**Background**

Householders want to see and talk to whoever is at the door, the gate or the garage, by day and by night. We plan an outdoor Wi-Fi camera head: a small round unit that clips onto a wall, window or battery mount and takes its power from it. The mounts are developed after the head and will follow its interface. We expect to sell 200,000 heads a year.

**Goals**

- Live video at 1920 × 1080 and 30 frames a second, with a view of at least 160° across the corners.
- A usable picture in full darkness at 5 m, without visible light.
- Two-way speech.
- The user fits and removes the head by hand, without tools, and it always ends upright.
- A service shop can open the head and close it again; a passer-by finds no screws.
- Factory cost of about €30, electronics included.

**Constraints**

- Size: at most 70 mm in diameter and 50 mm deep, over everything that sticks out.
- Mass: at most 110 g.
- Supply: the mount gives 5 V and at most 1 A. It also needs four data lines to the head for service, and must sense that a head is seated.
- Weather: IP65 on the mount. The head runs without pause in still, shaded air from −20 to 45 °C.
- Loads on the mounted head: a 50 N pull straight off the mount, and a 100 N push from the side at the front edge.
- Drop: the loose head survives a fall of 1 m onto a hard floor.
- Radio: 2.4 GHz Wi-Fi, with the antenna inside the head.

Manufacturing processes and suppliers are open.

The designer's answer:

## What the brief turns into

- **Side push.** The front edge lies 38 mm ahead of the lock: 100 N × 38 mm = 3.8 N·m. This outweighs the 50 N pull.
- **Heat.** I allow 3 W at night. The skin is about 9,100 mm². At 11 W/m²K for still air and radiation, it warms by 3 / (0.0091 × 11) = 30 K, to 75 °C in 45 °C air. Little is left for the path from chip to skin.
- **Drop.** At the 110 g limit, 1 m gives 0.11 × 9.81 × 1 = 1.1 J, perhaps straight onto the lens cover.

## Choices that shape the head

| Question | Chosen | Weighed against it |
|---|---|---|
| Hold on the mount | Two-claw twist lock, 45° | A magnet must hold about 3,800 / 20 = 190 N to resist tipping. A screw thread needs extra means to end upright. |
| Contacts | Flat concentric rings | A plug cannot follow the twist. |
| Lens cover | Small dome | Behind a flat window, a 160° view needs tan 80° = 5.7 mm of radius per millimetre of distance, and so reaches into the lamps. |
| Housing | Plastic with a metal heat spreader inside | A closed metal housing shields the antenna. |
| Front seam | O-ring and hidden screws | Glue stops the service shop. |
| Day and night | Swinging filter | A fixed infrared-cut filter blinds the camera at night; none at all spoils daytime colour. |

## Spending the depth

The lens sets the depth. From its tip to the sensor board is 18.8 mm. Sensor board, heat sink and main board take 8.3 mm, posts and floor 8.2 mm, and the boss 7.6 mm. With 2.1 mm of dome and air in front, the total is 45.0 mm. The diameter is 62 mm.

Four long screws clamp the stack to posts in the shell. The front cover does not rest on the shell. It seats on four pillars of the heat sink, clamps the lamp board there, and leaves a 0.4 mm seam. Its M2 screws lie under the window, whose tape releases when warmed.

## A lock that goes in one way

The boss carries a 37.6 mm flange with notches of 35° and 45°. A key splits the wide notch, so the mount's narrow claw cannot enter it. The claws pass ramps and meet stops after 45°. A 0.35 mm bump holds the turn.

Under the side push one lug carries about 3,800 / 38 = 100 N. The narrow claw bears on 10.9 mm of it, and its root is 1.9 mm thick, so it bends at 100 × 1 / (10.9 × 1.9² / 6) = 15 MPa, low for glass-filled PBT, which breaks at about 130 MPa, or half that at 75 °C.

Seven rings, a centre pad and a short outer pad lie within 19.1 mm. Rings are 0.7 mm wide with 0.38 mm gaps. 5 V takes two rings, ground one ring and the outer pad, so each pin carries 0.5 A. The two grounds are joined, so the mount can sense a head through the outer pad's pin before it grounds that pin too. Three rings and the centre pad carry data; one unused ring parts power from data.

A full outer ring would meet its pin before the turn, and so report a head left half turned, which could fall on someone. The outer pad is only 1.3 mm long. Its pin stands at the top of the mount and reaches it 0.65 mm, or 4° at this radius, before the stop. If pin and pad are 0.5 mm out of line, which is 3°, they meet after 38° at the earliest and 1° before the stop at the latest. At 38° the 35° claw already lies wholly under its lug, and most of the wide one too. A peg in the boss fits a notch in the disc and sets its angle.

## Seeing sideways, and in the dark

A stock M12 × 0.5 fisheye serves the cost aim. Its front glass stands 1.6 mm ahead of the bezel and 0.9 mm behind the dome. The bezel is an opaque wall between dome and lamp window; foam collars close the light paths behind it and round the daylight sensor.

Lamps of 850 nm would show a faint red glow, so lamps of 940 nm shine through the four openings in the cover. A latching actuator swings a carrier through 45°, bringing either infrared-cut or clear glass behind the lens. It draws current only while switching. The walls of the lens holder are the stops.

## Getting 3 W out through plastic

The heat sink touches both processors through thermal pads and runs a 12 mm skirt along the cover's wall. Over the skirt's 1,400 mm², a 0.4 mm air gap would cost 3 × 0.0004 / (0.026 × 0.0014) = 33 K. Gel of 3 W/mK brings that to 0.3 K. The plastic wall, about 3 mm on average, would still cost 3 × 0.003 / (0.2 × 0.0014) = 32 K if all heat went that way. Gel at the rims of lamp board and main board therefore opens parallel paths.

Gel, not a springy pad, lies behind the image sensor, so the board stays flat and focus holds. The sink stops at a straight edge at the top, which keeps it about 8 mm from the antenna.

## Sound and water

The speaker fires through a slot at the bottom, the microphone listens at the top. A wedge presses the speaker onto its gasket; a soft boot joins the microphone to its duct. One membrane covers the port. Another, under the boss's rim, lets the housing breathe. The boss's O-ring is squeezed 23%, with its screws on the dry side.

## Pieces and processes

At 200,000 a year, a 30 s cycle needs 1,700 hours, so one cavity per injection-moulded piece is enough. Milling the heat sink for five minutes each would take 17,000 hours; it is die cast.

| Piece | Material | Process and what it asks |
|---|---|---|
| Shell | UV-stable PC | Moulded; slides for slot and port |
| Front cover, bezel, speaker wedge | UV-stable PC | Moulded, straight pull |
| Window, dome | PC, dyed and clear | Polished moulds; gate on a small flat |
| Boss | PBT-GF30 | Moulded; two half slides under the flange |
| Lens holder | PBT-GF30 | Moulded, then drilled and tapped |
| Filter carrier | PA6 | Moulded; the hub stretches onto its shaft |
| Heat sink | Aluminium A380 | Die cast with draft; pillars drilled and tapped |
| Contact disc | FR4, immersion gold | Etched; vias plugged against water |
| Main, sensor and lamp boards | FR4 | Etched, placed, reflowed |
| Microphone boot | Silicone | Compression moulded |
| Collars, gasket, thermal pads | EPDM foam; filled silicone | Die cut from sheet |

Bought: lens, filter glasses, actuator, speaker, antenna, membranes, O-rings, gel, screws, a Wi-Fi module and a separate video processor, which is rated for 1080p at 30 frames.

## Order of assembly

1. Bond the disc into the boss, add its O-ring, and screw it to the shell from inside.
2. Fit membranes, boot, speaker and wedge. Apply gel; lay in main board, pads and heat sink.
3. Build the camera unit: actuator, carrier and glasses in the holder, then the sensor board. Put gel on the heat sink behind the image sensor and screw the unit down through the stack.
4. Screw in the lens, focus it and glue it. Nothing presses on it later.
5. Add lamp board and gel. Plug in the antenna, fit the front with its bezel, dome and O-ring, and drive its four screws.
6. Insert the daylight collar and tape on the window.

## Check against the brief

- **Size:** met, 62 mm of 70 mm and 45.0 mm of 50 mm.
- **Mass:** not shown yet. I estimate 90 g against 110 g; the pieces have to be added up, and a head is to be weighed.
- **Video and view:** 30 frames by the processor's rating, and about 180° across the corners with the 190° lens; both to be tested.
- **Darkness at 5 m, speech:** to be tested. The 940 nm lamps give no glow that the eye can see. The image sensor sees them less well than 850 nm, so the lamp current for 5 m has to be found by test, and more of it would add to heat and supply.
- **Fitting by hand, upright:** one entry and a 45° turn; effort to be tested on a mount.
- **Service:** to be tested; the window must be warmed and taped again, yet its tape must hold at the skin's 75 °C, or 90 °C in full sun, so one that releases only above that has to be chosen. No screw shows: four lie under the dark window, the rest inside.
- **Data lines:** provided for, to be tested on a mount.
- **Seat sensing:** provided for, to be tested on a mount. The outer pad meets its pin in the last 4° of the turn, or the last 7° at worst, when the claws already hold. The bump snaps about 2° before the stop, so a head left just short of it is sensed and held, but not yet snapped. This stays open: the mount must sense the snap itself, or such a head be proved unable to turn back.
- **Supply:** missed by the hardware alone. The mean is 3 / 5 = 0.6 A, but I estimate 1.15 A if a full tone meets a filter pulse and every other peak. The firmware must therefore swing the filter only while speaker and lamps are off, and halve the tone's power, which is 3 dB, while the lamps are lit. That would take away the pulse's 3.3² / 20 / 5 = 0.11 A and the tone's 0.35 / 5 = 0.07 A, and leave 0.97 A. A spare 3% on an estimate proves nothing: the parts' peak currents have to be added up and then tested, since a higher lamp current would soon use up the rest.
- **IP65:** missed at the seam's worst tolerances; otherwise to be tested, and only on the mount, which covers the contacts. The seam's O-ring is squeezed 20%, but 11% when both diameters are at the loose end of their ±0.14 mm. The cover can then sit 0.18 mm off centre, which leaves 1.5 − 1.34 − 0.18 = −0.02 mm, so no squeeze, on one side. A shallower gland is needed before release, since at these tolerances the register can't be made close enough to cure this alone.
- **Heat:** missed by the hardware alone at full load; the rest to be tested. With both processors at their peak without pause and the lamps on, I estimate 89 °C at the image sensor against its 85 °C limit. Its rise of 44 K over the air must fall by 4 / 44 = 9%, so the firmware must slow both processors when their own temperature sensors reach a mark set by test. Whether 30 frames a second then hold is to be tested; if not, the path from chip to skin must improve. Running at −20 °C is to be tested too. Full sun could bring the dark front parts to 90 °C.
- **Pull and side push:** the lugs have ample strength; shell floor and posts, pillars, cover and all screw joints to be tested.
- **Drop:** to be tested. The shell's lip is only about 1 mm thick, and 0.65 mm at its very edge, the price of the O-ring lap. If it cracks, it must grow outward, where the diameter has room.
- **Radio:** antenna inside, clear of the heat sink; range to be tested.
- **Cost:** not costed, so the €30 needs a priced parts list. Stock lens and speaker, moulded dome and single-cavity moulds serve it.

Two more points stay open: the cover's wall grows to 3.3 mm at the seam, which may show sink marks and must then be thinned, and the thin gold on the rings, and on the pin that slides over bare board to the outer pad, must be tested for wear, and give way to hard gold if it fails.

design.py (build123d, millimetres) builds the pieces and their assembly, and ends with product, the parts list, where each made piece names the folder of its shop programs. Part 1 of 2:

FILE: design.py
"""Outdoor Wi-Fi camera head with a twist-lock back. It lies lens down; +y of each piece is the top of the camera."""
from math import cos, radians, sin, tan

from build123d import *


HEAD_R, TURN = 31, 45
WALL, RIB, CORNER, DRAFT, PLAY, GATE_FLAT = 2, 1.2, 1.5, 1, 0.1, 0.3
SCREW_D, PILOT_D, CLEAR_D, POST_D = 2.2, 1.9, 2.5, 4.8  # blunt thread-forming screws for plastics
SHORT_SCREW, LONG_SCREW, SCREW_PITCH, TIP_ROOM = 7, 14, 0.98, 0.7

# Shell: a short skirt, then two arcs. A slope is the angle at which the skin looks upward.
SHELL_H, SKIRT_H = 16.5, 2.4
BELLY_R, BELLY_SLOPE, CROWN_R = 11, 33, 42
RECESS_R, RECESS_H = 21.6, 3.1
INDEX, INDEX_H, INDEX_SLOPE = (2.4, 0.9), 0.3, 46
TWIST = 45  # the lock's turn, from the index mark to the top of the camera
SLOT, SLOT_Z, SLOT_RIM = (10.5, 2.8), 7.4, 0.25  # speaker slot
PORT_D, PORT_SLOPE, DISH_SLOPE = 1.2, 38, 33  # microphone port; its dish is flatter than the skin's slope, so rain runs out
LEDGE_T, LEAD_HOLE_R = 2.2, 9  # floor of the recess
VENT_D, VENT_AT = 1, (-20.85, 0)  # the housing breathes under the boss's rim, through a membrane
POST_H, STACK_PITCH = 6, (32, 26)  # posts of the board stack
LIP_R, LIP_H, SEAM_GAP, GLAND = 30, 3.3, 0.4, 1.2  # lap of shell and front cover, with the gland of an O-ring 57 x 1.5

BOSS_H, TOP_R, NECK_R = 7.6, 16.5, 17.8
LUG_R, LUG_Z, LUG_CORNER, CONE_Z = 18.8, 4.2, 0.4, 5
STEP_R, STEP_H, STEP_CHAMFER = 20.6, 2.5, 0.5
LABEL_H = 1.3  # the label ring ends at the shell's lip and does not run under it
WIDE_NOTCH, NARROW_NOTCH, KEY = 45, 35, 3.5  # degrees; the head enters its mount one way only
RAMP_ARC, RAMP_SLOPE, STOP_ARC, KEY_LIFT = 8, 8, 35, 0.4
DETENT_R, DETENT_H, DETENT_BEHIND, DECK_T = 0.8, 0.35, 2, 1.5
BOSS_SCREWS = [Rot(0, 0, a) * Pos(14.3, 0) for a in (45, 135, 230, 310)]  # close to the seal; uneven, so the index marks line up
SEAL_R, CORD, GROOVE_W, GROOVE_H = 17.5, 1.5, 2, 1.15  # face groove for an O-ring 35 x 1.5

# Contact disc
DISC_R, DISC_SUNK, COPPER_T, MARK_R = 14.4, 0.1, 0.04, 12.1
RINGS, RINGS_D, RING_W, CENTRE_PAD_R = 8, 19.1, 0.7, 0.9
SEAT_PAD, PEG_R, PEG_ANGLE = 1.3, 0.9, -45  # the outermost ring is only a short pad; a peg of the boss sets its angle
VIA_GROUPS, VIAS, VIA_STEP, VIA_R, VIA_D = 8, 5, 3.1, 11.2, 0.3

# Sound
SPEAKER, SPEAKER_T, SPEAKER_CORNER, SPEAKER_SEAT = (15, 6), 2.5, 1.5, -24.3  # micro speaker 1506
GASKET_T, GASKET_GAP = 1.5, 1
WEDGE, WEDGE_T, WEDGE_SLOPE, WEDGE_ARCH = (14.8, 5), 1.5, 11, (5, 3)
MIC_Y, DUCT_R, DUCT_H, MEMBRANE_R, MEMBRANE_T = 24.7, 0.7, 4.2, 1.5, 0.2
BOOT_R, BOOT_H, BOOT_GAP, BOOT_CUP = 2.05, 3, 2.4, 1

# Front
FRONT_H, FACE_Z, BOWL_R, COVER_WALL, FLOOR_T = 24, 3.8, 39, 2.1, 1.5
BORE_R, BORE_TAPER = 27.7, 4  # the cover's inside at the seam
WINDOW_R, WINDOW_T, WINDOW_SUNK = 23, 1.5, 0.3
COVER_SCREW_D, COVER_SCREW, COVER_SCREW_PITCH, HEAD_ROOM = 2, 6, 0.4, 1.7  # ISO 7045 M2 x 6, under the window
DOME_R, DOME_T, DOME_FOOT_R, DOME_H = 13.2, 1.2, 9.4, 5.3
BEZEL_R, BEZEL_FLANGE_R, BEZEL_FLANGE_T, BEZEL_PROUD = 10.7, 12, 1, 0.4
COLLAR_BORE, COLLAR_T, DAYLIGHT_D, DAYLIGHT_COLLAR_T = 15.2, 3, 4.5, 4
ANTENNA_Z, ANTENNA_H, ANTENNA_ARC = 13.5, 7, 50

# Lens and day-night filter
LENS_THREAD_D, LENS_PITCH, LENS_THREAD_H = 12, 0.5, 8.5  # M12 x 0.5 board lens
LENS_HEAD_R, LENS_H, LENS_BULGE, LENS_BACK = 7, 13, 2, 3.8
TUBE_R, TUBE_H, EAR_PITCH, EAR_H = 7.7, 10.5, 30, 8
CHAMBER_H, CHAMBER_Y, HOLDER_WALL = 3.4, (-6.6, 14.2), 1.4
ARM, SWING, EYE_R = 11, 45, 4.3
CARRIER_Z, CARRIER_T, HUB_H, HUB_GRIP, GLASS_R, GLASS_T = 1.8, 1.2, 1.3, 0.04, 3.2, 0.3
ACTUATOR_R, ACTUATOR_FLAT, ACTUATOR_H, SHAFT_R, SHAFT_FLAT, SHAFT_FLANGE_R = 3, 2.2, 6, 0.75, 0.45, 1.5

# Boards; places are seen from the scene
BOARD_T, MAIN_R, MAIN_FLAT, SENSOR_BOARD, LAMP_BOARD_R = 1, 26.8, -19.3, (39, 33), 24
MODULE, MODULE_AT, ANTENNA_SOCKET = (15.4, 15.4, 2.4), (-1.5, 13.8), (-4.5, 6.1)  # the socket lies clear of all that follows
VIDEO, VIDEO_AT = (10, 10, 0.9), (1.5, -2.6)
MAIN_FLEX, SENSOR_FLEX, POWER_PLUG, SPEAKER_PLUG = (0, -14.6), (0, -11.4), (-3, 10.5), (20, 1)
LAMP_PLUG, ACTUATOR_PLUG, LAMP_INLET = (11, 18.5), (-12.5, 18.5), (9.2, 12.6)
LAMP_R, LAMP_ANGLES, WELL_R, DAYLIGHT_AT, STATUS_AT = 16.7, (50, 130, 230, 310), 4.4, (0, -16.7), (0, 14.5)

# Heat sink
SINK_INSIDE_R, SINK_W, SINK_T, SINK_H, SPACER_R = 24.7, 33, 2.4, 12, 3
GEL_T, SENSOR_GEL_R = 0.4, 6.5
PILLAR_PITCH, PILLAR_R, SPIGOT_D, SPIGOT_H, TAP_DEPTH = (34, 13), 2.8, 3.4, 0.7, 5.6
PAD_W, PAD_CORNER, PAD_T, PAD_GAP, PAD_POCKET, MODULE_PAD_Y = 9, 1, 1.5, 0.75, 0.4, 10.7

# Worked out
INDEX_ANGLE = 90 + TWIST
RING_PITCH = (RINGS_D / 2 - CENTRE_PAD_R) / RINGS
RING_RADII = [CENTRE_PAD_R + RING_PITCH * (i + 1) - RING_W / 2 for i in range(RINGS)]
VIA_ANGLES = [360 / VIA_GROUPS * i + VIA_STEP * (k - VIAS // 2) for i in range(VIA_GROUPS) for k in range(VIAS)]
LEDGE_Z = SHELL_H - RECESS_H - LEDGE_T
BOOT_SEAT = LEDGE_Z - POST_H + BOOT_GAP
SPACER_H = MODULE[2] + PAD_GAP
BOSS_Z = FRONT_H + SHELL_H - RECESS_H
DISC_SEAT = BOSS_H - DISC_SUNK - BOARD_T
MAIN_Z = FRONT_H + LEDGE_Z - POST_H
SINK_Z = MAIN_Z - BOARD_T - SPACER_H
SENSOR_Z = SINK_Z - SPACER_H
HOLDER_Z = SENSOR_Z - BOARD_T
SHOULDER_Z = FRONT_H - SEAM_GAP
WINDOW_SEAT = FACE_Z + WINDOW_SUNK + WINDOW_T
FLOOR_Z = WINDOW_SEAT + FLOOR_T
LAMP_Z = WINDOW_SEAT + HEAD_ROOM + RIB + BOARD_T
PILLAR_H = SINK_Z - LAMP_Z
PAD_SEATS = [Pos(MODULE_AT[0], MODULE_PAD_Y), Pos(*VIDEO_AT, VIDEO[2] - MODULE[2])]
DECK_Z = CHAMBER_H + HOLDER_WALL
CHAMBER = (2 * (ARM * sin(radians(SWING)) + EYE_R), CHAMBER_Y[1] - CHAMBER_Y[0])  # its side walls stop the carrier
EYES = [Rot(0, 0, a) * Pos(0, -ARM) for a in (0, SWING)]  # day, night
STANDING = (Align.CENTER, Align.CENTER, Align.MIN)
HANGING = (Align.CENTER, Align.CENTER, Align.MAX)


def polar(r, angle):
    return Vector(r * cos(radians(angle)), r * sin(radians(angle)))


BELLY_AT = Vector(HEAD_R, 0) + polar(SKIRT_H, 90 + DRAFT) - polar(BELLY_R, DRAFT)
CROWN_AT = BELLY_AT - polar(CROWN_R - BELLY_R, BELLY_SLOPE)
BOWL_AT = Vector(HEAD_R, SHOULDER_Z) - polar(BOWL_R, -2 * DRAFT)


def circles(builder, z):
    """The full circles at a height, smallest first."""
    level = builder.edges().filter_by_position(Axis.Z, z - 0.001, z + 0.001)
    return level.filter_by(lambda edge: edge.is_closed).sort_by(SortBy.LENGTH)


def flatted(r, flat, play=0):
    """A circle with a flat toward +y."""
    with BuildSketch() as shape:
        Circle(r + play)
        split(bisect_by=Plane.XZ.offset(-flat - play))
    return shape.sketch


def on_crown(slope, depth=0):
    """The plane that touches the top of the shell at that slope, or lies depth under it."""
    return Plane((0, *tuple(CROWN_AT + polar(CROWN_R - depth, slope))[:2]), (1, 0, 0), (0, *tuple(polar(1, slope))[:2]))


def dome(inset, height, corner=0.5):
    """The solid form of the shell, inset under its skin."""
    with BuildPart() as form:
        with BuildSketch(Plane.XZ):
            with BuildLine():
                belly = CenterArc(BELLY_AT, BELLY_R - inset, DRAFT, BELLY_SLOPE - DRAFT)
                crown = CenterArc(CROWN_AT, CROWN_R - inset, BELLY_SLOPE, 30)
                skirt = PolarLine(belly @ 0, 2 * SKIRT_H, DRAFT - 90)
                Polyline(crown @ 1, (0, (crown @ 1).Y), (0, (skirt @ 1).Y), skirt @ 1)
            make_face()
            Rectangle(2 * HEAD_R, height, align=Align.MIN, mode=Mode.INTERSECT)
        revolve(axis=Axis.Z)
        fillet(form.faces().sort_by(Axis.Z)[-1].edges(), corner)
    return form.part


def bowl(inset, z0, z1):
    """The solid form of the front cover between two heights, inset under its skin."""
    with BuildPart() as form:
        with BuildSketch(Plane.XZ):
            with Locations(BOWL_AT):
                Circle(BOWL_R - inset)
            with Locations((0, z0)):
                Rectangle(2 * HEAD_R, z1 - z0, align=Align.MIN, mode=Mode.INTERSECT)
        revolve(axis=Axis.Z)
    return form.part


def cover_bore(inset, z0, z1, arc=360):
    """The cone inside the front cover between two heights, inset from its wall."""
    radii = [BORE_R - inset + (z - SHOULDER_Z) * tan(radians(BORE_TAPER)) for z in (z0, z1)]
    return Solid.make_cone(*radii, z1 - z0, Plane.XY.offset(z0), arc)


def speaker_duct(length=10):
    with BuildPart() as duct:
        with BuildSketch(Plane.XZ.offset(-SPEAKER_SEAT - 0.2)), Locations((0, SLOT_Z)):
            SlotOverall(*SLOT)
        extrude(amount=length, taper=-DRAFT)
    return duct.part


def microphone_port(length=10):
    with BuildPart() as port:
        with BuildSketch(Plane((0, MIC_Y, on_crown(PORT_SLOPE, MEMBRANE_T).origin.Z), z_dir=(0, 1, 0))):
            Circle(PORT_D / 2)
        extrude(amount=length, taper=-DRAFT)
    return port.part


def make_shell():
    back, floor = SPEAKER_SEAT + GASKET_GAP + SPEAKER_T, SLOT_Z + SPEAKER[1] / 2
    depth = back + WEDGE_T - SPEAKER_SEAT
    pocket_mouth = Plane.XY.offset(SLOT_Z - SPEAKER[1] / 2 - 0.2)
    gutter = SHELL_H - RECESS_H - 0.5  # round the sealing face, for the stub of the boss's gate
    with BuildPart() as pocket:  # the speaker is lowered clear of its seat; the back is the wedge's ramp
        with BuildSketch(pocket_mouth), Locations((0, SPEAKER_SEAT - 0.03)):
            Rectangle(SPEAKER[0] + 3 * PLAY, 9, align=(Align.CENTER, Align.MIN))
        extrude(amount=LEDGE_Z, taper=0.6)
        split(bisect_by=Plane(Pos(0, back + WEDGE_T, floor) * Rot(90 + WEDGE_SLOPE, 0, 0)))
        with BuildSketch(pocket_mouth), Locations((0, back)):
            Rectangle(SLOT[0], 6, align=(Align.CENTER, Align.MIN))
        extrude(amount=LEDGE_Z, taper=0.6)
    with BuildPart() as shell:
        # post of the microphone's duct; the ends of its ribs centre the boot
        with BuildSketch(Plane((0, MIC_Y, BOOT_SEAT - BOOT_CUP))):
            Circle(BOOT_R)
            with PolarLocations(BOOT_R, 4):
                Rectangle(2 * RIB, RIB)
        extrude(amount=POST_H, taper=-DRAFT)
        # pocket of the speaker, open at the back for its leads; two ribs stop speaker and wedge level with the slot
        with BuildSketch(pocket_mouth), Locations((0, SPEAKER_SEAT - RIB)):
            RectangleRounded(SPEAKER[0] + 2 * RIB, depth + 3 * RIB, RIB, align=(Align.CENTER, Align.MIN))
        extrude(amount=LEDGE_Z, taper=-DRAFT)
        with Locations((0, back, floor - WEDGE[1] + PLAY)):
            Box(HEAD_R, HEAD_R, POST_H, align=(Align.CENTER, Align.MIN, Align.MAX), mode=Mode.SUBTRACT)
        with BuildSketch(Plane.XZ.offset(RIB / 2 - SPEAKER_SEAT)), Locations((0, SLOT_Z - SLOT[1] / 2 - RIB)):
            RectangleRounded(SLOT[0] + 2 * RIB, LEDGE_Z, SLOT[1] / 2 + RIB, align=(Align.CENTER, Align.MIN))
        extrude(amount=6)
        add(pocket.part, mode=Mode.SUBTRACT)
        with Locations((0, back + WEDGE_T, floor)), GridLocations(SPEAKER[0] / 2, 0, 2, 1):
            Box(RIB, depth + RIB / 2, RIB, align=(Align.CENTER, Align.MAX, Align.MIN))
        # posts of the board stack
        with BuildSketch(Plane.XY.offset(LEDGE_Z - POST_H)), GridLocations(*STACK_PITCH, 2, 2):
            Circle(POST_D / 2)
        extrude(amount=POST_H + 0.5, taper=-DRAFT)
        add(dome(WALL / 2, LEDGE_Z + LEDGE_T / 2), mode=Mode.INTERSECT)
        # wall, recess and rebate
        add(dome(0, SHELL_H, 0.5) - dome(WALL, LEDGE_Z, CORNER))
        with BuildSketch(Plane.XY.offset(gutter)):
            Circle(RECESS_R)
        extrude(amount=SHELL_H, taper=-DRAFT, mode=Mode.SUBTRACT)
        with BuildSketch(Plane.XY.offset(gutter)):
            Circle(SEAL_R + GROOVE_W + 0.6)
        extrude(amount=SHELL_H - RECESS_H - gutter)
        fillet(circles(shell, SHELL_H)[:1] + circles(shell, gutter), 0.2)
        fillet(circles(shell, LEDGE_Z), 0.5)
        Cylinder(LIP_R, LIP_H, align=STANDING, mode=Mode.SUBTRACT)
        fillet(circles(shell, LIP_H)[-1], 0.3)
        Cone(LIP_R + 0.35, LIP_R, 0.7, align=STANDING, mode=Mode.SUBTRACT)  # lead-in for the O-ring
        # holes
        Hole(LEAD_HOLE_R)
        with Locations(VENT_AT):
            Hole(VENT_D / 2)
        with Locations(*BOSS_SCREWS):
            Hole(CLEAR_D / 2)
        with BuildSketch(Plane.XY.offset(LEDGE_Z - POST_H)), GridLocations(*STACK_PITCH, 2, 2):
            Circle(PILOT_D / 2 + 0.03)
        extrude(amount=HOLDER_Z + LONG_SCREW - MAIN_Z + TIP_ROOM, taper=0.6, mode=Mode.SUBTRACT)
        with Locations((0, MIC_Y, BOOT_SEAT)):  # the boot's seat, and the duct up to the port
            Cylinder(BOOT_R + PLAY, BOOT_CUP, align=HANGING, mode=Mode.SUBTRACT)
            Cylinder(DUCT_R, DUCT_H, align=STANDING, mode=Mode.SUBTRACT)
        add([speaker_duct(), microphone_port()], mode=Mode.SUBTRACT)
        fillet(shell.edges(Select.LAST).filter_by(lambda edge: edge.bounding_box().max.Y < SPEAKER_SEAT - WALL), SLOT_RIM)
        with BuildSketch(on_crown(PORT_SLOPE, MEMBRANE_T)):  # the membrane lies flush in the dish and keeps the port dry
            Circle(MEMBRANE_R + 0.03)
        extrude(amount=2 * MEMBRANE_T, taper=DISH_SLOPE - 90, mode=Mode.SUBTRACT)
        # raised index mark
        with BuildSketch(Rot(0, 0, TWIST) * on_crown(INDEX_SLOPE).location):
            SlotOverall(*INDEX, rotation=90)
        extrude(amount=INDEX_H, dir=(0, 0, 1), both=True)
    return shell.part


def make_bayonet_boss():
    entries = (180 - NARROW_NOTCH / 2, -WIDE_NOTCH / 2)  # where the mount's claws run under the lugs
    bore, rim, seat = NECK_R - 1.8, RECESS_R - PLAY, DISC_R + PLAY
    with BuildSketch(Plane.XZ) as notch, Locations((NECK_R, LUG_Z)):
        Rectangle(2, BOSS_H, align=Align.MIN)
    with BuildSketch(Plane.XZ) as stop, Locations((TOP_R, LABEL_H)):
        Rectangle(LUG_R - TOP_R, LUG_Z - LABEL_H, align=Align.MIN)
    with BuildSketch(Plane.XZ) as key:  # divides the wide notch; it ends above the ramps' mouths, so the claw passes under it
        Polygon((TOP_R, LUG_Z + KEY_LIFT), (LUG_R, LUG_Z + KEY_LIFT), (LUG_R, CONE_Z), (TOP_R, BOSS_H - 0.2), align=None)
    with BuildPart() as hollow:  # leaves the screw posts in the wall
        with BuildSketch():
            Circle(bore)
        extrude(amount=DISC_SEAT - DECK_T, taper=DRAFT)
        with BuildSketch(), Locations(*BOSS_SCREWS):
            Circle(POST_D / 2)
        extrude(amount=DISC_SEAT, taper=-DRAFT, mode=Mode.SUBTRACT)
        fillet(hollow.faces().sort_by(Axis.Z)[-1].edges(), 0.5)
    with BuildPart() as boss:
        with BuildSketch(Plane.YZ):
            Polygon((LEAD_HOLE_R, 0), (rim, 0), (rim, LABEL_H), (STEP_R, LABEL_H), (STEP_R, STEP_H - STEP_CHAMFER), (STEP_R - STEP_CHAMFER, STEP_H),
                    (NECK_R, STEP_H), (NECK_R, LUG_Z), (LUG_R, LUG_Z), (LUG_R, CONE_Z), (TOP_R, BOSS_H), (seat, BOSS_H), (seat, DISC_SEAT),
                    (LEAD_HOLE_R, DISC_SEAT), align=None)
            with Locations((SEAL_R, 0)):
                Rectangle(GROOVE_W, GROOVE_H, align=Align.MIN, mode=Mode.SUBTRACT)
        revolve(axis=Axis.Z)
        fillet([circles(boss, CONE_Z)[-1], circles(boss, BOSS_H)[-1]], 0.5)
        fillet(circles(boss, GROOVE_H) + circles(boss, LABEL_H)[:1] + circles(boss, STEP_H)[:1], 0.25)
        for start, arc in zip(entries, (NARROW_NOTCH, WIDE_NOTCH)):
            revolve(notch.sketch.rotate(Axis.Z, start), Axis.Z, arc, mode=Mode.SUBTRACT)
            fillet(boss.edges(Select.LAST).filter_by(Axis.Z).sort_by(SortBy.LENGTH)[:2], LUG_CORNER)
        revolve(key.sketch.rotate(Axis.Z, -KEY / 2), Axis.Z, KEY)
        for entry in entries:  # lead-in ramp, and the stop that ends the twist
            ramp = revolve(notch.sketch.rotate(Axis.Z, entry - RAMP_ARC - 1), Axis.Z, RAMP_ARC + 1, mode=Mode.PRIVATE)
            split(ramp, Plane(Pos(0, 0, LUG_Z) * Rot(0, 0, entry - RAMP_ARC) * Rot(RAMP_SLOPE, 0, 0)), Keep.BOTTOM, mode=Mode.SUBTRACT)
            revolve(stop.sketch.rotate(Axis.Z, entry - TWIST - STOP_ARC), Axis.Z, STOP_ARC)
        with BuildSketch(Plane.XY.offset(LABEL_H)), Locations(polar(NECK_R + DETENT_H - DETENT_R, entries[0] + NARROW_NOTCH - TWIST + DETENT_BEHIND)):
            Circle(DETENT_R)  # the mount's narrow claw is sprung, and snaps behind it at the stop
        extrude(amount=CONE_Z - LABEL_H)
        with BuildSketch(Plane.XZ.offset(-STEP_R)), Locations((0, LABEL_H + 0.5)):
            Trapezoid(5.5, 1, 45)  # bridge between the ends of the label, with sloping ends
        extrude(amount=0.7, both=True)
        add(hollow.part, mode=Mode.SUBTRACT)
        with Locations(*BOSS_SCREWS):
            Cylinder(PILOT_D / 2, SHORT_SCREW - LEDGE_T + TIP_ROOM, align=STANDING, mode=Mode.SUBTRACT)
        with Locations(polar(DISC_R, PEG_ANGLE) + (0, 0, DISC_SEAT)):  # peg for the notch of the contact disc
            Cylinder(PEG_R, BOARD_T, align=STANDING)
    return boss.part

def make_contact_disc():
    with BuildPart() as disc:
        Cylinder(DISC_R, BOARD_T, align=STANDING)
        with Locations(polar(DISC_R, PEG_ANGLE)):
            Hole(PEG_R + PLAY)
        with BuildSketch(Plane.XY.offset(BOARD_T)), Locations(*[polar(VIA_R, a) for a in VIA_ANGLES]):
            Circle(VIA_D / 2)  # dimples of the plugged vias
        extrude(amount=-COPPER_T, mode=Mode.SUBTRACT)
        with BuildSketch(Plane.XY.offset(BOARD_T)):
            Circle(RINGS_D / 2)
            with Locations((0, RINGS_D / 2)):  # ground pad that its pin reaches only at the end of the twist
                Rectangle(SEAT_PAD, 2 * RING_W, mode=Mode.INTERSECT)
            for r in reversed(RING_RADII[:-1]):
                Circle(r + RING_W / 2)
                Circle(r - RING_W / 2, mode=Mode.SUBTRACT)
            Circle(CENTRE_PAD_R)
            with PolarLocations(MARK_R, 1, INDEX_ANGLE):
                SlotOverall(*INDEX)
        extrude(amount=COPPER_T, both=True)
    return disc.part

def make_front_cover():
    top = FRONT_H + LIP_H
    with BuildPart() as hollow:
        add(bowl(COVER_WALL, FLOOR_Z, top) & cover_bore(0, 0, top))
        fillet(circles(hollow, FLOOR_Z), CORNER)
        with BuildSketch(Plane((0, SINK_W / 2 + RIB / 2 + 2 * PLAY, SHOULDER_Z))), GridLocations(44, 0, 2, 1):
            Rectangle(5, RIB)  # two keys meet the ends of the heat sink's skirt, so the cover goes on one way
        extrude(amount=-SHOULDER_Z, taper=-0.6, mode=Mode.SUBTRACT)
    with BuildPart() as cover:
        add(bowl(0, FACE_Z, SHOULDER_Z))
        fillet(circles(cover, FACE_Z), 1)
        with Locations((0, 0, SHOULDER_Z)):  # register, and the seat of the O-ring
            Cone(LIP_R - PLAY / 2, LIP_R - 1.5 * PLAY, top - SHOULDER_Z - GROOVE_W, align=STANDING)
            Cylinder(LIP_R - GLAND, top - SHOULDER_Z, align=STANDING)
        fillet([circles(cover, z)[0] for z in (SHOULDER_Z, top - GROOVE_W)], 0.25)
        chamfer(circles(cover, top), 0.3)  # it clears the shell, so the cover seats on the pillars alone
        add(hollow.part, mode=Mode.SUBTRACT)
        with Locations((0, 0, FLOOR_Z)), GridLocations(*PILLAR_PITCH, 2, 2):
            Cylinder(COVER_SCREW_D + 0.3 + RIB, LAMP_Z - BOARD_T - FLOOR_Z, align=STANDING)
        fillet(circles(cover, FLOOR_Z)[:4], 0.5)
        Cylinder(WINDOW_R + PLAY, WINDOW_SEAT, align=STANDING, mode=Mode.SUBTRACT)
        fillet(circles(cover, WINDOW_SEAT), 0.2)
        Hole(BEZEL_R + PLAY)
        with Locations(DAYLIGHT_AT, *[polar(LAMP_R, a) for a in LAMP_ANGLES]):
            Hole(WELL_R)
        with Locations(STATUS_AT):
            Hole(1.5)
        with Locations(Pos(0, 0, WINDOW_SEAT) * Rot(180, 0, 0)), GridLocations(*PILLAR_PITCH, 2, 2):
            CounterBoreHole(COVER_SCREW_D / 2 + 0.3, COVER_SCREW_D + 0.3, HEAD_ROOM)
    return cover.part


def make_window():  # covers the lamps and the screws
    with BuildPart() as window:
        Cylinder(WINDOW_R, WINDOW_T, align=STANDING)
        Hole(BEZEL_R + 2 * PLAY)
        split(bisect_by=Plane.XZ.offset(WINDOW_R - GATE_FLAT), keep=Keep.BOTTOM)  # room for the gate's stub
    return window.part


def make_dome():  # the lens looks through it from in front of the face, 180 degrees across the sensor's diagonal
    with BuildPart() as cap:
        with BuildSketch(Plane.XZ):
            for inset, mode in ((0, Mode.ADD), (DOME_T, Mode.SUBTRACT)):
                with BuildSketch(mode=mode):
                    with Locations((0, DOME_R)):
                        Circle(DOME_R - inset)
                    Rectangle(DOME_FOOT_R - inset, DOME_H, align=Align.MIN, mode=Mode.INTERSECT)
        revolve(axis=Axis.Z)
        split(bisect_by=Plane.XZ.offset(DOME_FOOT_R - GATE_FLAT), keep=Keep.BOTTOM)  # room for the gate's stub
    return cap.part


def make_bezel():  # an opaque wall through the face, between the lamps' window and the dome
    front = WINDOW_SEAT - WINDOW_T - BEZEL_PROUD - FLOOR_Z
    with BuildPart() as bezel:
        Cylinder(BEZEL_FLANGE_R, BEZEL_FLANGE_T, align=STANDING)
        with BuildSketch():
            Circle(BEZEL_R)
        extrude(amount=front, taper=DRAFT)
        fillet(circles(bezel, front), 0.3)
        Hole(DOME_FOOT_R + PLAY)
        with BuildSketch(Plane.XY.offset(DOME_H - FLOOR_Z)):  # ledge between dome and collar
            Circle(DOME_FOOT_R + PLAY)
            Circle(COLLAR_BORE / 2, mode=Mode.SUBTRACT)
        extrude(amount=RIB)
    return bezel.part


def make_heat_sink(tapped=True):  # a plate over the chips, a skirt along the cover's wall, and pillars for lamp board and cover
    with BuildPart() as sink:
        add(Rot(0, 180, 0) * Pos(0, 0, -SINK_Z) * cover_bore(GEL_T, SINK_Z - SINK_H, SINK_Z))
        with BuildSketch(Plane.XY.offset(SINK_T)):
            Circle(SINK_INSIDE_R)
        extrude(amount=SINK_H, taper=-3, mode=Mode.SUBTRACT)
        fillet(circles(sink, SINK_T), 0.8)
        with BuildSketch():
            with Locations((0, SINK_W / 2)):  # open at the top, for the antenna and the plugs
                Rectangle(2 * HEAD_R, HEAD_R, align=(Align.CENTER, Align.MIN))
            with Locations((0, -SINK_W / 2)):  # way of the flex
                RectangleRounded(16, 6, 2, align=(Align.CENTER, Align.MAX))
        extrude(amount=SINK_H, taper=-3, mode=Mode.SUBTRACT)
        with BuildSketch(), GridLocations(*STACK_PITCH, 2, 2):
            Circle(SPACER_R)
        extrude(amount=SPACER_H, both=True, taper=3)
        fillet(circles(sink, 0), 0.5)
        with GridLocations(*PILLAR_PITCH, 2, 2):
            Cone(PILLAR_R, PILLAR_R - 0.4, PILLAR_H, align=STANDING)
        fillet(circles(sink, SINK_T), 0.45)
        with Locations((0, 0, PILLAR_H + SPIGOT_H)), GridLocations(*PILLAR_PITCH, 2, 2):
            Cylinder(SPIGOT_D / 2, SPIGOT_H, align=HANGING)
            if tapped:
                Hole(COVER_SCREW_D / 2, TAP_DEPTH)
                Hole((COVER_SCREW_D - COVER_SCREW_PITCH) / 2, TAP_DEPTH + 2 * COVER_SCREW_PITCH)
        with BuildSketch():
            with GridLocations(*STACK_PITCH, 2, 2):
                Circle(CLEAR_D / 2)
            with GridLocations(EAR_PITCH, 0, 2, 1):
                Circle(SCREW_D + 0.4)  # room for the heads of the holder's screws
        extrude(amount=SPACER_H, both=True, taper=-3, mode=Mode.SUBTRACT)
        with BuildSketch(), Locations(VIDEO_AT):  # pedestal over the flat chip
            RectangleRounded(PAD_W + 3, PAD_W + 3, 2 * PAD_CORNER)
        extrude(amount=VIDEO[2] - MODULE[2], taper=15)
        with BuildSketch(*PAD_SEATS):
            RectangleRounded(PAD_W + 0.4, PAD_W + 0.4, PAD_CORNER)
        extrude(amount=PAD_POCKET, taper=15, mode=Mode.SUBTRACT)
        with Locations((0, 0, SINK_T - PAD_POCKET)):
            add(make_sensor_gel(), mode=Mode.SUBTRACT)
    return sink.part


def make_lens_holder(bore=LENS_THREAD_D, bore_draft=0):
    middle = (0, sum(CHAMBER_Y) / 2)
    with BuildPart() as holder:
        with BuildSketch(), Locations(middle):
            RectangleRounded(CHAMBER[0] + 2 * HOLDER_WALL, CHAMBER[1] + 2 * HOLDER_WALL, 2 + HOLDER_WALL)
        extrude(amount=DECK_Z, taper=DRAFT)
        with BuildSketch(), GridLocations(EAR_PITCH, 0, 2, 1):
            Circle(POST_D / 2 + 0.2)
        extrude(amount=EAR_H, taper=DRAFT)
        with BuildSketch():
            Circle(TUBE_R)
        extrude(amount=TUBE_H, taper=DRAFT)
        with BuildSketch(), Locations(middle):
            RectangleRounded(*CHAMBER, 2)
        extrude(amount=CHAMBER_H, mode=Mode.SUBTRACT)
        fillet(holder.edges().filter_by_position(Axis.Z, CHAMBER_H - 0.01, CHAMBER_H + 0.01), 0.25)
        with BuildSketch(Plane.XY.offset(CHAMBER_H)):
            Circle(bore / 2)
        extrude(amount=TUBE_H, taper=-bore_draft, mode=Mode.SUBTRACT)
        with Locations((0, ARM, DECK_Z)):  # cup of the actuator
            Cylinder(ACTUATOR_R + RIB, 2.8, align=STANDING)
            Hole(SHAFT_FLANGE_R + 0.25)
        with BuildSketch(Plane((0, ARM, DECK_Z))):  # the flat centres its stroke between the stops
            add(flatted(ACTUATOR_R, ACTUATOR_FLAT, PLAY))
        extrude(amount=ACTUATOR_H, mode=Mode.SUBTRACT)
        with GridLocations(EAR_PITCH, 0, 2, 1):
            Hole(PILOT_D / 2, SHORT_SCREW - BOARD_T + TIP_ROOM)
    return holder.part


def make_filter_carrier():
    with BuildPart() as carrier:
        with BuildSketch():
            Circle(2)
            with Locations(*EYES):
                Circle(EYE_R)
            make_hull()
        extrude(amount=CARRIER_T)
        Cylinder(1.8, HUB_H, align=HANGING)
        with Locations((0, 0, CARRIER_T)), Locations(*EYES):
            CounterBoreHole(GLASS_R - 0.5, GLASS_R + PLAY, GLASS_T)
        with BuildSketch():  # pressed on the flat of the shaft, up to the flange that squares it
            add(flatted(SHAFT_R, SHAFT_FLAT, -HUB_GRIP / 2))
        extrude(amount=HUB_H, both=True, mode=Mode.SUBTRACT)
    return carrier.part


def make_main_board():
    with BuildPart() as board:
        Cylinder(MAIN_R, BOARD_T, align=STANDING)
        split(bisect_by=Plane.XZ.offset(-MAIN_FLAT), keep=Keep.BOTTOM)
        with GridLocations(*STACK_PITCH, 2, 2):
            Hole(CLEAR_D / 2)
        with Locations((0, MIC_Y)):
            Hole(0.25)  # sound hole of the microphone
    return board.part


def make_sensor_board():
    with BuildPart() as board:
        with BuildSketch():
            RectangleRounded(*SENSOR_BOARD, 3)
            with GridLocations(PILLAR_PITCH[0] + 4, PILLAR_PITCH[1], 2, 2):
                SlotCenterToCenter(4, 2 * PILLAR_R + 0.6, mode=Mode.SUBTRACT)
        extrude(amount=BOARD_T)
        with GridLocations(*STACK_PITCH, 2, 2):
            Hole(CLEAR_D / 2)
        with GridLocations(EAR_PITCH, 0, 2, 1):
            Hole(CLEAR_D / 2)
    return board.part


def make_lamp_board():
    with BuildPart() as board:
        Cylinder(LAMP_BOARD_R, BOARD_T, align=STANDING)
        split(bisect_by=Plane.XZ.offset(-SINK_W / 2))
        Hole(COLLAR_BORE / 2)
        with GridLocations(*PILLAR_PITCH, 2, 2):
            Hole(SPIGOT_D / 2 + 0.15)
    return board.part


def make_microphone_boot():  # its tapered lip presses on the main board
    with BuildPart() as boot:
        Cylinder(BOOT_R, BOOT_H, align=STANDING)
        chamfer(circles(boot, 0), 0.5)
        Hole(DUCT_R)
    return boot.part


def make_speaker_wedge():  # drives the speaker square onto its gasket; the main board keeps it in
    with BuildPart() as wedge:
        with BuildSketch():
            Rectangle(*WEDGE, align=(Align.CENTER, Align.MAX))
            RectangleRounded(WEDGE_ARCH[0], 2 * WEDGE_ARCH[1], 1, mode=Mode.SUBTRACT)  # way of the leads
        extrude(amount=2 * WEDGE_T)
        split(bisect_by=Plane(Pos(0, 0, WEDGE_T) * Rot(-WEDGE_SLOPE, 0, 0)), keep=Keep.BOTTOM)
    return wedge.part


def make_lens_collar():  # keeps the lamps' light from the lens
    with BuildPart() as collar:
        Cylinder(DOME_FOOT_R, COLLAR_T)
        Hole(COLLAR_BORE / 2)
    return collar.part


def make_daylight_collar():  # keeps the lamps' light from the daylight sensor
    with BuildPart() as collar:
        Cylinder(WELL_R - PLAY, DAYLIGHT_COLLAR_T)
        Hole(DAYLIGHT_D / 2)
    return collar.part


def make_thermal_pad():
    with BuildPart() as pad:
        with BuildSketch():
            RectangleRounded(PAD_W, PAD_W, PAD_CORNER)
        extrude(amount=PAD_T / 2, both=True)
    return pad.part


def make_speaker_gasket():
    with BuildPart() as gasket:
        with BuildSketch():
            RectangleRounded(*SPEAKER, SPEAKER_CORNER)
            SlotOverall(*SLOT, mode=Mode.SUBTRACT)
        extrude(amount=GASKET_T / 2, both=True)
    return gasket.part


# Bought parts
def make_speaker():
    with BuildPart() as speaker:
        with BuildSketch():
            RectangleRounded(*SPEAKER, SPEAKER_CORNER)
        extrude(amount=-SPEAKER_T)
        with BuildSketch():
            SlotOverall(*SLOT)
        extrude(amount=-0.4, mode=Mode.SUBTRACT)
    return speaker.part


def make_lens():
    with BuildPart() as lens:
        Cylinder(LENS_THREAD_D / 2, LENS_THREAD_H, align=STANDING)
        with Locations((0, 0, LENS_THREAD_H)):
            Cylinder(LENS_HEAD_R, LENS_H - LENS_THREAD_H, align=STANDING)
        chamfer(circles(lens, LENS_H), 0.5)
        add(make_lens_glass(), mode=Mode.SUBTRACT)
    return lens.part


def make_lens_glass():  # all its elements as one
    with BuildPart() as glass:
        with BuildSketch(Plane.XZ):
            with BuildLine():
                side = Polyline((0, LENS_H + LENS_BULGE), (0, 0), (3, 0), (3, LENS_THREAD_H), (6, LENS_H - 2), (5.6, LENS_H))
                TangentArc(side @ 0, side @ 1, tangent=(1, 0))
            make_face()
        revolve(axis=Axis.Z)
    return glass.part


def make_actuator():
    with BuildPart() as actuator:
        extrude(flatted(ACTUATOR_R, ACTUATOR_FLAT), ACTUATOR_H)
        Hole(SHAFT_R + 0.03, ACTUATOR_H - 1)
    return actuator.part


def make_actuator_shaft():
    with BuildPart() as shaft:
        with BuildSketch(Plane.XY.offset(CARRIER_T)):
            Circle(SHAFT_R)
        extrude(amount=DECK_Z + ACTUATOR_H - 1 - PLAY - CARRIER_Z - CARRIER_T)
        with Locations((0, 0, CARRIER_T)):
            Cylinder(SHAFT_FLANGE_R, 1, align=STANDING)
        with BuildSketch(Plane.XY.offset(-HUB_H)):
            add(flatted(SHAFT_R, SHAFT_FLAT))
        extrude(amount=HUB_H + CARRIER_T)
    return shaft.part


def make_filter():
    with BuildPart() as glass:
        Cylinder(GLASS_R, GLASS_T, align=HANGING)
    return glass.part


def make_membrane():
    with BuildPart() as membrane:
        Cylinder(MEMBRANE_R, MEMBRANE_T, align=HANGING)
    return membrane.part


def make_package(size):
    with BuildPart() as package:
        Box(*size, align=STANDING)
    return package.part


def make_antenna():
    with BuildPart() as antenna:
        add(cover_bore(0, ANTENNA_Z, ANTENNA_Z + ANTENNA_H, ANTENNA_ARC))
        add(cover_bore(0.2, 0, FRONT_H), mode=Mode.SUBTRACT)
    return antenna.part


def make_sink_gel():  # between the heat sink's skirt and the cover; all gel is drawn as it spreads
    with BuildPart() as gel:
        add(cover_bore(0, SINK_Z - SINK_H, SINK_Z))
        add(cover_bore(GEL_T, 0, MAIN_Z), mode=Mode.SUBTRACT)
        split(bisect_by=Plane.XZ.offset(1 - SINK_W / 2))
    return gel.part


def make_lamp_gel():  # between the lamp board's rim and the cover
    with BuildPart() as gel:
        add(bowl(COVER_WALL, FLOOR_Z, LAMP_Z - BOARD_T))
        fillet(circles(gel, FLOOR_Z), CORNER)
        Hole(LAMP_BOARD_R - 2)
        split(bisect_by=Plane.XZ.offset(1 - SINK_W / 2))
    return gel.part


def make_shell_gel():  # between the main board's rim and the shell
    with BuildPart() as gel:
        add(dome(WALL, LEDGE_Z, CORNER))
        Hole(MAIN_R - 2.5)
        with Locations((0, 0, LEDGE_Z - POST_H)):
            Box(HEAD_R, -2 * MAIN_FLAT, POST_H, align=(Align.MIN, Align.CENTER, Align.MIN), mode=Mode.INTERSECT)
    return gel.part


def make_sensor_gel():  # behind the image sensor; it flows and has no spring, so the board stays flat and the focus holds
    with BuildPart() as gel:
        Cone(SENSOR_GEL_R, SENSOR_GEL_R + 0.3, SPACER_H - SINK_T + PAD_POCKET, align=STANDING)
    return gel.part


def make_o_ring(inner_r):
    with BuildPart() as ring:
        Torus(inner_r + CORD / 2, CORD / 2)
    return ring.part


def make_screw(length, d=SCREW_D):
    with BuildPart() as screw:
        Cylinder(d, 1.6, align=STANDING)
        fillet(circles(screw, 1.6), 0.8)
        Cylinder(d / 2, length, align=HANGING)
        chamfer(circles(screw, -length), 0.2)
    return screw.part


def upright(z):
    return Pos(0, 0, z) * Rot(0, 0, TURN)


def facing(z):
    """The place of a piece whose +z looks at the scene."""
    return upright(z) * Rot(0, 180, 0)


def lead(ways, pitch, finish, *path):
    """Wires side by side through (place, point, heading), each in that place's own frame."""
    across = polar(pitch, TURN)
    return [{"d": 0.8 * pitch, "finish": finish,
             "through": [["head", (place * Pos(point)).position + across * (i - (ways - 1) / 2), (place * Pos(heading)).position - place.position]
                         for place, point, heading in path]} for i in range(ways)]


if __name__ == "__main__":
    head, disc = upright(0), upright(BOSS_Z + DISC_SEAT)
    main, sink, sensor, holder, lamp = (facing(z) for z in (MAIN_Z, SINK_Z, SENSOR_Z, HOLDER_Z, LAMP_Z))
    carrier, actuator = holder * Pos(0, ARM, CARRIER_Z), holder * Pos(0, ARM, DECK_Z)
    speaker = upright(FRONT_H + SLOT_Z) * Pos(0, SPEAKER_SEAT + GASKET_GAP) * Rot(90, 0, 0)
    short_screw, long_screw, cover_screw = make_screw(SHORT_SCREW), make_screw(LONG_SCREW), make_screw(COVER_SCREW, COVER_SCREW_D)
    assembly = Compound(children=[
        upright(FRONT_H) * make_shell(),  # Shell-1
        upright(BOSS_Z) * make_bayonet_boss(),  # Bayonet boss-1
        disc * make_contact_disc(),  # Contact disc-1
        upright(BOSS_Z + GROOVE_H / 2) * make_o_ring(SEAL_R),  # O-ring-1
        *[upright(BOSS_Z - LEDGE_T) * p * Rot(0, 180, 0) * short_screw for p in BOSS_SCREWS],  # Short screw
        speaker * make_speaker(),  # Speaker-1
        speaker * Pos(0, 0, GASKET_T / 2) * make_speaker_gasket(),  # Speaker gasket-1
        speaker * Pos(0, SPEAKER[1] / 2, -SPEAKER_T) * Rot(0, 180, 0) * make_speaker_wedge(),  # Speaker wedge-1
        upright(FRONT_H) * on_crown(PORT_SLOPE).location * make_membrane(),  # Vent membrane-1
        upright(BOSS_Z - LEDGE_T) * Pos(VENT_AT) * make_membrane(),  # Vent membrane-2
        upright(FRONT_H + BOOT_SEAT - BOOT_H) * Pos(0, MIC_Y) * make_microphone_boot(),  # Microphone boot-1
        *[upright(FRONT_H) * Rot(0, 0, a) * make_shell_gel() for a in (0, 180)],  # Shell gel
        main * make_main_board(),  # Main board-1
        main * Pos(*MODULE_AT, BOARD_T) * make_package(MODULE),  # Processor module-1
        main * Pos(*VIDEO_AT, BOARD_T) * make_package(VIDEO),  # Video processor-1
        *[sink * p * Pos(0, 0, (PAD_POCKET - PAD_GAP) / 2) * make_thermal_pad() for p in PAD_SEATS],  # Thermal pad
        sink * make_heat_sink(),  # Heat sink-1
        head * make_sink_gel(),  # Sink gel-1
        sink * Pos(0, 0, SINK_T - PAD_POCKET) * make_sensor_gel(),  # Sensor gel-1
        sensor * make_sensor_board(),  # Sensor board-1
        *[holder * p * long_screw for p in GridLocations(*STACK_PITCH, 2, 2)],  # Long screw
        holder * make_lens_holder(),  # Lens holder-1
        *[upright(SENSOR_Z) * p * short_screw for p in GridLocations(EAR_PITCH, 0, 2, 1)],  # Short screw
        actuator * make_actuator(),  # Actuator-1
        carrier * make_actuator_shaft(),  # Actuator shaft-1
        carrier * make_filter_carrier(),  # Filter carrier-1
        carrier * Pos(0, 0, CARRIER_T) * EYES[0] * make_filter(),  # Day glass-1
        carrier * Pos(0, 0, CARRIER_T) * EYES[1] * make_filter(),  # Night glass-1
        holder * Pos(0, 0, LENS_BACK) * make_lens(),  # Lens barrel-1
        holder * Pos(0, 0, LENS_BACK) * make_lens_glass(),  # Lens glass-1
        lamp * make_lamp_board(),  # Lamp board-1
        head * make_lamp_gel(),  # Lamp gel-1
        head * make_front_cover(),  # Front cover-1
        upright(FRONT_H + LIP_H - GROOVE_W / 2) * make_o_ring(LIP_R - CORD),  # Seam O-ring-1
        upright(FLOOR_Z) * make_bezel(),  # Bezel-1
        head * make_dome(),  # Dome-1
        upright((DOME_H + RIB + LAMP_Z - BOARD_T) / 2) * make_lens_collar(),  # Lens collar-1
        *[facing(WINDOW_SEAT + HEAD_ROOM) * p * cover_screw for p in GridLocations(*PILLAR_PITCH, 2, 2)],  # Cover screw
        upright((WINDOW_SEAT + LAMP_Z - BOARD_T) / 2) * Pos(DAYLIGHT_AT) * make_daylight_collar(),  # Daylight collar-1
        upright(WINDOW_SEAT - WINDOW_T) * make_window(),  # Window-1

        head * Rot(0, 0, 90 - ANTENNA_ARC / 2) * make_antenna(),  # Antenna-1
    ])

    UP, DOWN, TOP, BOTTOM = (0, 0, 1), (0, 0, -1), (0, 1, 0), (0, -1, 0)
    flex_mouth = (0, -4.4, BOARD_T + 1)
    side_mouth = (0, 2.6, -1.5)
    LENS = "fisheye board lens M12 x 0.5, 1.45 mm f/2, 190 degrees, day and night"
    ACTUATOR = "bistable rotary solenoid actuator 6 x 6, 3.3 V 20 ohm, 60 degrees, latched by its magnet, flanged shaft"
    product = {
        "name": "Outdoor Wi-Fi security camera head",
        "yearly": 200000,
        "pieces": {
            "Shell": {"folder": "shell", "material": "PC", "finish": "#e2e2e6 plastic"},  # all PC is a UV-stabilised grade
            "Bayonet boss": {"folder": "bayonet_boss", "material": "PBT-GF30", "finish": "black plastic"},
            "Contact disc": {"folder": "contact_disc", "material": "FR4", "finish": "black plastic"},
            "Front cover": {"folder": "front_cover", "material": "PC", "finish": "#e2e2e6 plastic"},
            "Window": {"folder": "window", "material": "PC", "finish": "#241c20 clear"},  # dyed to pass infrared, and a tenth of visible light
            "Dome": {"folder": "dome", "material": "PC", "finish": "clear"},
            "Bezel": {"folder": "bezel", "material": "PC", "finish": "black plastic"},
            "Speaker wedge": {"folder": "speaker_wedge", "material": "PC", "finish": "black plastic"},
            "Heat sink": {"folder": "heat_sink", "material": "aluminium A380", "finish": "aluminium"},
            "Lens holder": {"folder": "lens_holder", "material": "PBT-GF30", "finish": "black plastic"},
            "Filter carrier": {"folder": "filter_carrier", "material": "PA6", "finish": "black plastic"},  # unfilled, so its hub can stretch
            "Main board": {"folder": "main_board", "material": "FR4", "finish": "green plastic"},
            "Sensor board": {"folder": "sensor_board", "material": "FR4", "finish": "black plastic"},
            "Lamp board": {"folder": "lamp_board", "material": "FR4", "finish": "black plastic"},  # its lamps are of 940 nm
            "Microphone boot": {"folder": "microphone_boot", "material": "silicone", "finish": "black rubber"},

            "Lens collar": {"folder": "lens_collar", "material": "foam", "finish": "black foam"},  # all foam is closed-cell EPDM
            "Daylight collar": {"folder": "daylight_collar", "material": "foam", "finish": "black foam"},
            "Speaker gasket": {"folder": "speaker_gasket", "material": "foam", "finish": "black foam"},
            "Thermal pad": {"folder": "thermal_pad", "material": "silicone", "finish": "#7fa6c9 rubber"},  # soft, ceramic-filled silicone
            "O-ring": {"bought": "ORING 35x1.5", "material": "silicone"},
            "Seam O-ring": {"bought": "ORING 57x1.5", "material": "silicone"},
            "Cover screw": {"bought": f"ISO7045 M{COVER_SCREW_D}x{COVER_SCREW}"},
            **{name: {"bought": "dispensed thermal gel 3 W/mK, non-curing, low-bleed", "material": "silicone", "finish": "#d9a0b4 rubber", "grams": grams}
               for name, grams in (("Sink gel", 1.7), ("Lamp gel", 1), ("Shell gel", 1.4), ("Sensor gel", 0.3))},
            **{name: {"bought": f"pan-head thread-forming screw for plastics {SCREW_D} x {length}", "finish": "zinc steel", "grams": grams,
                      "threads": [{"male": True, "d": SCREW_D, "pitch": -SCREW_PITCH, "from": [0, 0, 0], "to": [0, 0, -length]}]}
               for name, length, grams in (("Short screw", SHORT_SCREW, 0.3), ("Long screw", LONG_SCREW, 0.45))},
            "Speaker": {"bought": "waterproof micro speaker 15 x 6 x 2.5, 8 ohm 0.7 W", "finish": "steel", "grams": 1},
            "Vent membrane": {"bought": "self-adhesive ePTFE acoustic vent 3.0 with backing mesh", "finish": "white plastic", "grams": 0.01},
            "Video processor": {"bought": "video processor chip ESP32-P4NRW32X, H.264 1080p at 30 frames a second, 32 MB, 3.3 V 0.8 W",
                                "finish": "black plastic", "grams": 0.3},
            "Processor module": {"bought": "shielded Wi-Fi processor module ESP32-S3-MINI-1U-N4R2, 3.3 V 0.8 W", "finish": "tin", "grams": 1.5},
            "Antenna": {"bought": "self-adhesive flex antenna 2.4 GHz with coaxial lead", "finish": "black plastic", "grams": 0.3},
            "Lens barrel": {"bought": LENS, "finish": "black plastic", "grams": 2.5,
                            "threads": [{"male": True, "d": LENS_THREAD_D, "pitch": LENS_PITCH, "from": [0, 0, 0], "to": [0, 0, LENS_THREAD_H]}]},
            "Lens glass": {"bought": LENS, "finish": "clear", "material": "glass", "grams": 1.5},
            "Actuator": {"bought": ACTUATOR, "finish": "steel", "grams": 0.8},
            "Actuator shaft": {"bought": ACTUATOR, "finish": "steel", "grams": 0.12},
            "Day glass": {"bought": "infrared-cut glass 650 nm, 6.4 x 0.3", "finish": "#8fd3d8 clear", "material": "glass", "grams": 0.03},
            "Night glass": {"bought": "anti-reflection glass 6.4 x 0.3", "finish": "clear", "material": "glass", "grams": 0.03},
        },
        "bodies": {"head": [], "carrier": ["Actuator shaft-1", "Filter carrier-1", "Day glass-1", "Night glass-1"]},
        "joins": [
            ["Contact disc-1", "Bayonet boss-1", "glue"],
            ["Window-1", "Front cover-1", "glue"],  # by waterproof transfer tape; it peels off warm, to reach the screws
            ["Bezel-1", "Front cover-1", "glue"],
            ["Dome-1", "Bezel-1", "glue"],
            ["Lens collar-1", "Bezel-1", "glue"],
            ["Antenna-1", "Front cover-1", "glue"],
            ["Vent membrane-1", "Shell-1", "glue"],
            ["Vent membrane-2", "Shell-1", "glue"],
            ["Speaker gasket-1", "Speaker-1", "glue"],
            ["Speaker gasket-1", "Shell-1", "glue"],
            ["Processor module-1", "Main board-1", "solder"],
            ["Video processor-1", "Main board-1", "solder"],
            ["Actuator-1", "Lens holder-1", "glue"],
            ["Lens barrel-1", "Lens holder-1", "glue"],
            ["Filter carrier-1", "Actuator shaft-1", "press"],
            ["Day glass-1", "Filter carrier-1", "glue"],
            ["Night glass-1", "Filter carrier-1", "glue"],
        ],
        # the twist in the mount is no joint here, since the mount is another product
        "joints": [{"name": "night", "type": "hinge", "on": "head", "moves": "carrier", "at": carrier.position, "axis": UP,
                    "range": [0, SWING], "holds_by": ["Actuator-1", "Actuator shaft-1"]}],
        "stops": [{"joint": "night", "at": a, "between": ["Filter carrier-1", "Lens holder-1"]} for a in (0, SWING)],
        "cables": [  # power, speaker, lamp and antenna leads have slack, to be plugged in with the housing open; no plugs are drawn
            *lead(6, 1, "black rubber", (disc, side_mouth, TOP), (disc, (0, 8, -3.2), DOWN), (disc, (0, 0, -5), BOTTOM), (disc, (0, -7, -7.5), DOWN),
                  (main, (-2, 4, -4.8), TOP), (main * Pos(POWER_PLUG), (0, 2, -4.8), TOP), (main * Pos(POWER_PLUG), (0, 8, -3.2), UP),
                  (main * Pos(POWER_PLUG), side_mouth, BOTTOM)),
            *lead(24, 0.5, "white plastic", (sensor * Pos(SENSOR_FLEX), flex_mouth, BOTTOM), (head, (0, -21.5, SINK_Z - 1.5), UP),
                  (main * Pos(MAIN_FLEX), flex_mouth, TOP)),
            *lead(5, 1, "black rubber", (lamp * Pos(LAMP_INLET), side_mouth, TOP),
                  *[(main * Pos(LAMP_PLUG), bend, DOWN) for bend in ((-1, 2.5, 16), (0, -1.5, 12.5), (0, 2, 9), (0, 0, 5.2))]),
            *lead(2, 1, "red rubber", (actuator, (0, ACTUATOR_FLAT, 5), TOP), (head, (11, 18.5, 15), UP), (main * Pos(ACTUATOR_PLUG), (0, 0, 5.2), DOWN)),
            *lead(2, 1, "red rubber", (speaker, (0, 1.5, -SPEAKER_T), DOWN), (main, (0, -15, -3.7), TOP), (main, (13, 3, -2), TOP),
                  (main, (16.5, 8.5, -3), UP), (main * Pos(SPEAKER_PLUG), side_mouth, BOTTOM)),
            *lead(1, 1, "grey rubber", (head, (0, 27, 17), BOTTOM), (head, (-5, 22, 13), BOTTOM), (head, (-4, 19, 19), UP), (head, (1, 22, 22), TOP),
                  (head, (9, 22.5, 14), DOWN), (head, (6, 20, 18), UP), (main * Pos(MODULE_AT), (*ANTENNA_SOCKET, BOARD_T + MODULE[2]), DOWN)),
        ],
        "order": [
            {"put": ["Shell-1"]},
            {"group": "back", "steps": [
                {"put": ["Bayonet boss-1"]},
                {"put": ["Contact disc-1"], "from": UP, "travel": 10},
                {"put": ["O-ring-1"], "from": DOWN, "travel": 10}]},
            {"put": ["@back"], "from": UP, "travel": 15},
            {"put": [f"Short screw-{i}" for i in (1, 2, 3, 4)], "from": DOWN, "travel": 25},
            {"put": ["Vent membrane-1"], "from": (head * on_crown(PORT_SLOPE).location).z_axis.direction, "travel": 10},
            {"put": ["Vent membrane-2", "Microphone boot-1"], "from": DOWN, "travel": 20},
            {"group": "speaker", "steps": [
                {"put": ["Speaker-1"]},
                {"put": ["Speaker gasket-1"], "from": polar(1, TURN - 90), "travel": 8}]},
            {"put": ["@speaker"], "path": [polar(WEDGE_T - 2 * PLAY, TURN + 90), (0, 0, -20)]},
            {"put": ["Speaker wedge-1"], "from": DOWN, "travel": 20},
            {"put": ["Shell gel-1", "Shell gel-2"], "in_place": "poured"},
            {"group": "main", "steps": [
                {"put": ["Main board-1"]},
                {"put": ["Processor module-1", "Video processor-1"], "from": DOWN, "travel": 10}]},
            *[{"put": [c], "from": DOWN, "travel": 20} for c in ("@main", "Thermal pad-1", "Thermal pad-2", "Heat sink-1")],
            {"put": ["Sensor gel-1"], "in_place": "poured"},
            {"group": "carrier", "steps": [
                {"put": ["Filter carrier-1"]},
                {"put": ["Day glass-1", "Night glass-1"], "from": DOWN, "travel": 6}]},
            {"group": "camera", "steps": [
                {"put": ["Lens holder-1"]},
                {"put": ["Actuator-1", "Actuator shaft-1"], "from": DOWN, "travel": 20},
                {"put": ["@carrier"], "from": UP, "travel": 10},
                {"put": ["Sensor board-1"], "from": UP, "travel": 10},
                {"put": ["Short screw-5", "Short screw-6"], "from": UP, "travel": 12}]},
            {"put": ["@camera"], "from": DOWN, "travel": 25},
            {"put": [f"Long screw-{i}" for i in (1, 2, 3, 4)], "from": DOWN, "travel": 35},
            {"put": ["Lens barrel-1", "Lens glass-1"], "from": DOWN, "travel": 20},  # focused and glued; nothing presses on lens, holder or sensor
            {"put": ["Lamp board-1"], "from": DOWN, "travel": 15},
            {"put": ["Sink gel-1", "Lamp gel-1"], "in_place": "poured"},
            {"group": "front", "steps": [
                {"put": ["Front cover-1"]},
                {"put": ["Bezel-1", "Antenna-1", "Seam O-ring-1"], "from": UP, "travel": 25},
                {"put": ["Lens collar-1"], "from": UP, "travel": 25},
                {"put": ["Dome-1"], "from": DOWN, "travel": 10}]},
            {"put": ["@front"], "from": DOWN, "travel": 30},  # the antenna is plugged on just before, through the open top of the stack
            {"put": [*[f"Cover screw-{i}" for i in (1, 2, 3, 4)], "Daylight collar-1"], "from": DOWN, "travel": 15},
            {"put": ["Window-1"], "from": DOWN, "travel": 10},
        ],
        "show": [{"seconds": 1, "light": False}, {"move": {"night": SWING}, "seconds": 1}, {"light": True, "seconds": 2.5},
                 {"light": False, "seconds": 0.5}, {"move": {"night": 0}, "seconds": 1}],
        "stands": False, "mounted": ["Bayonet boss-1"],
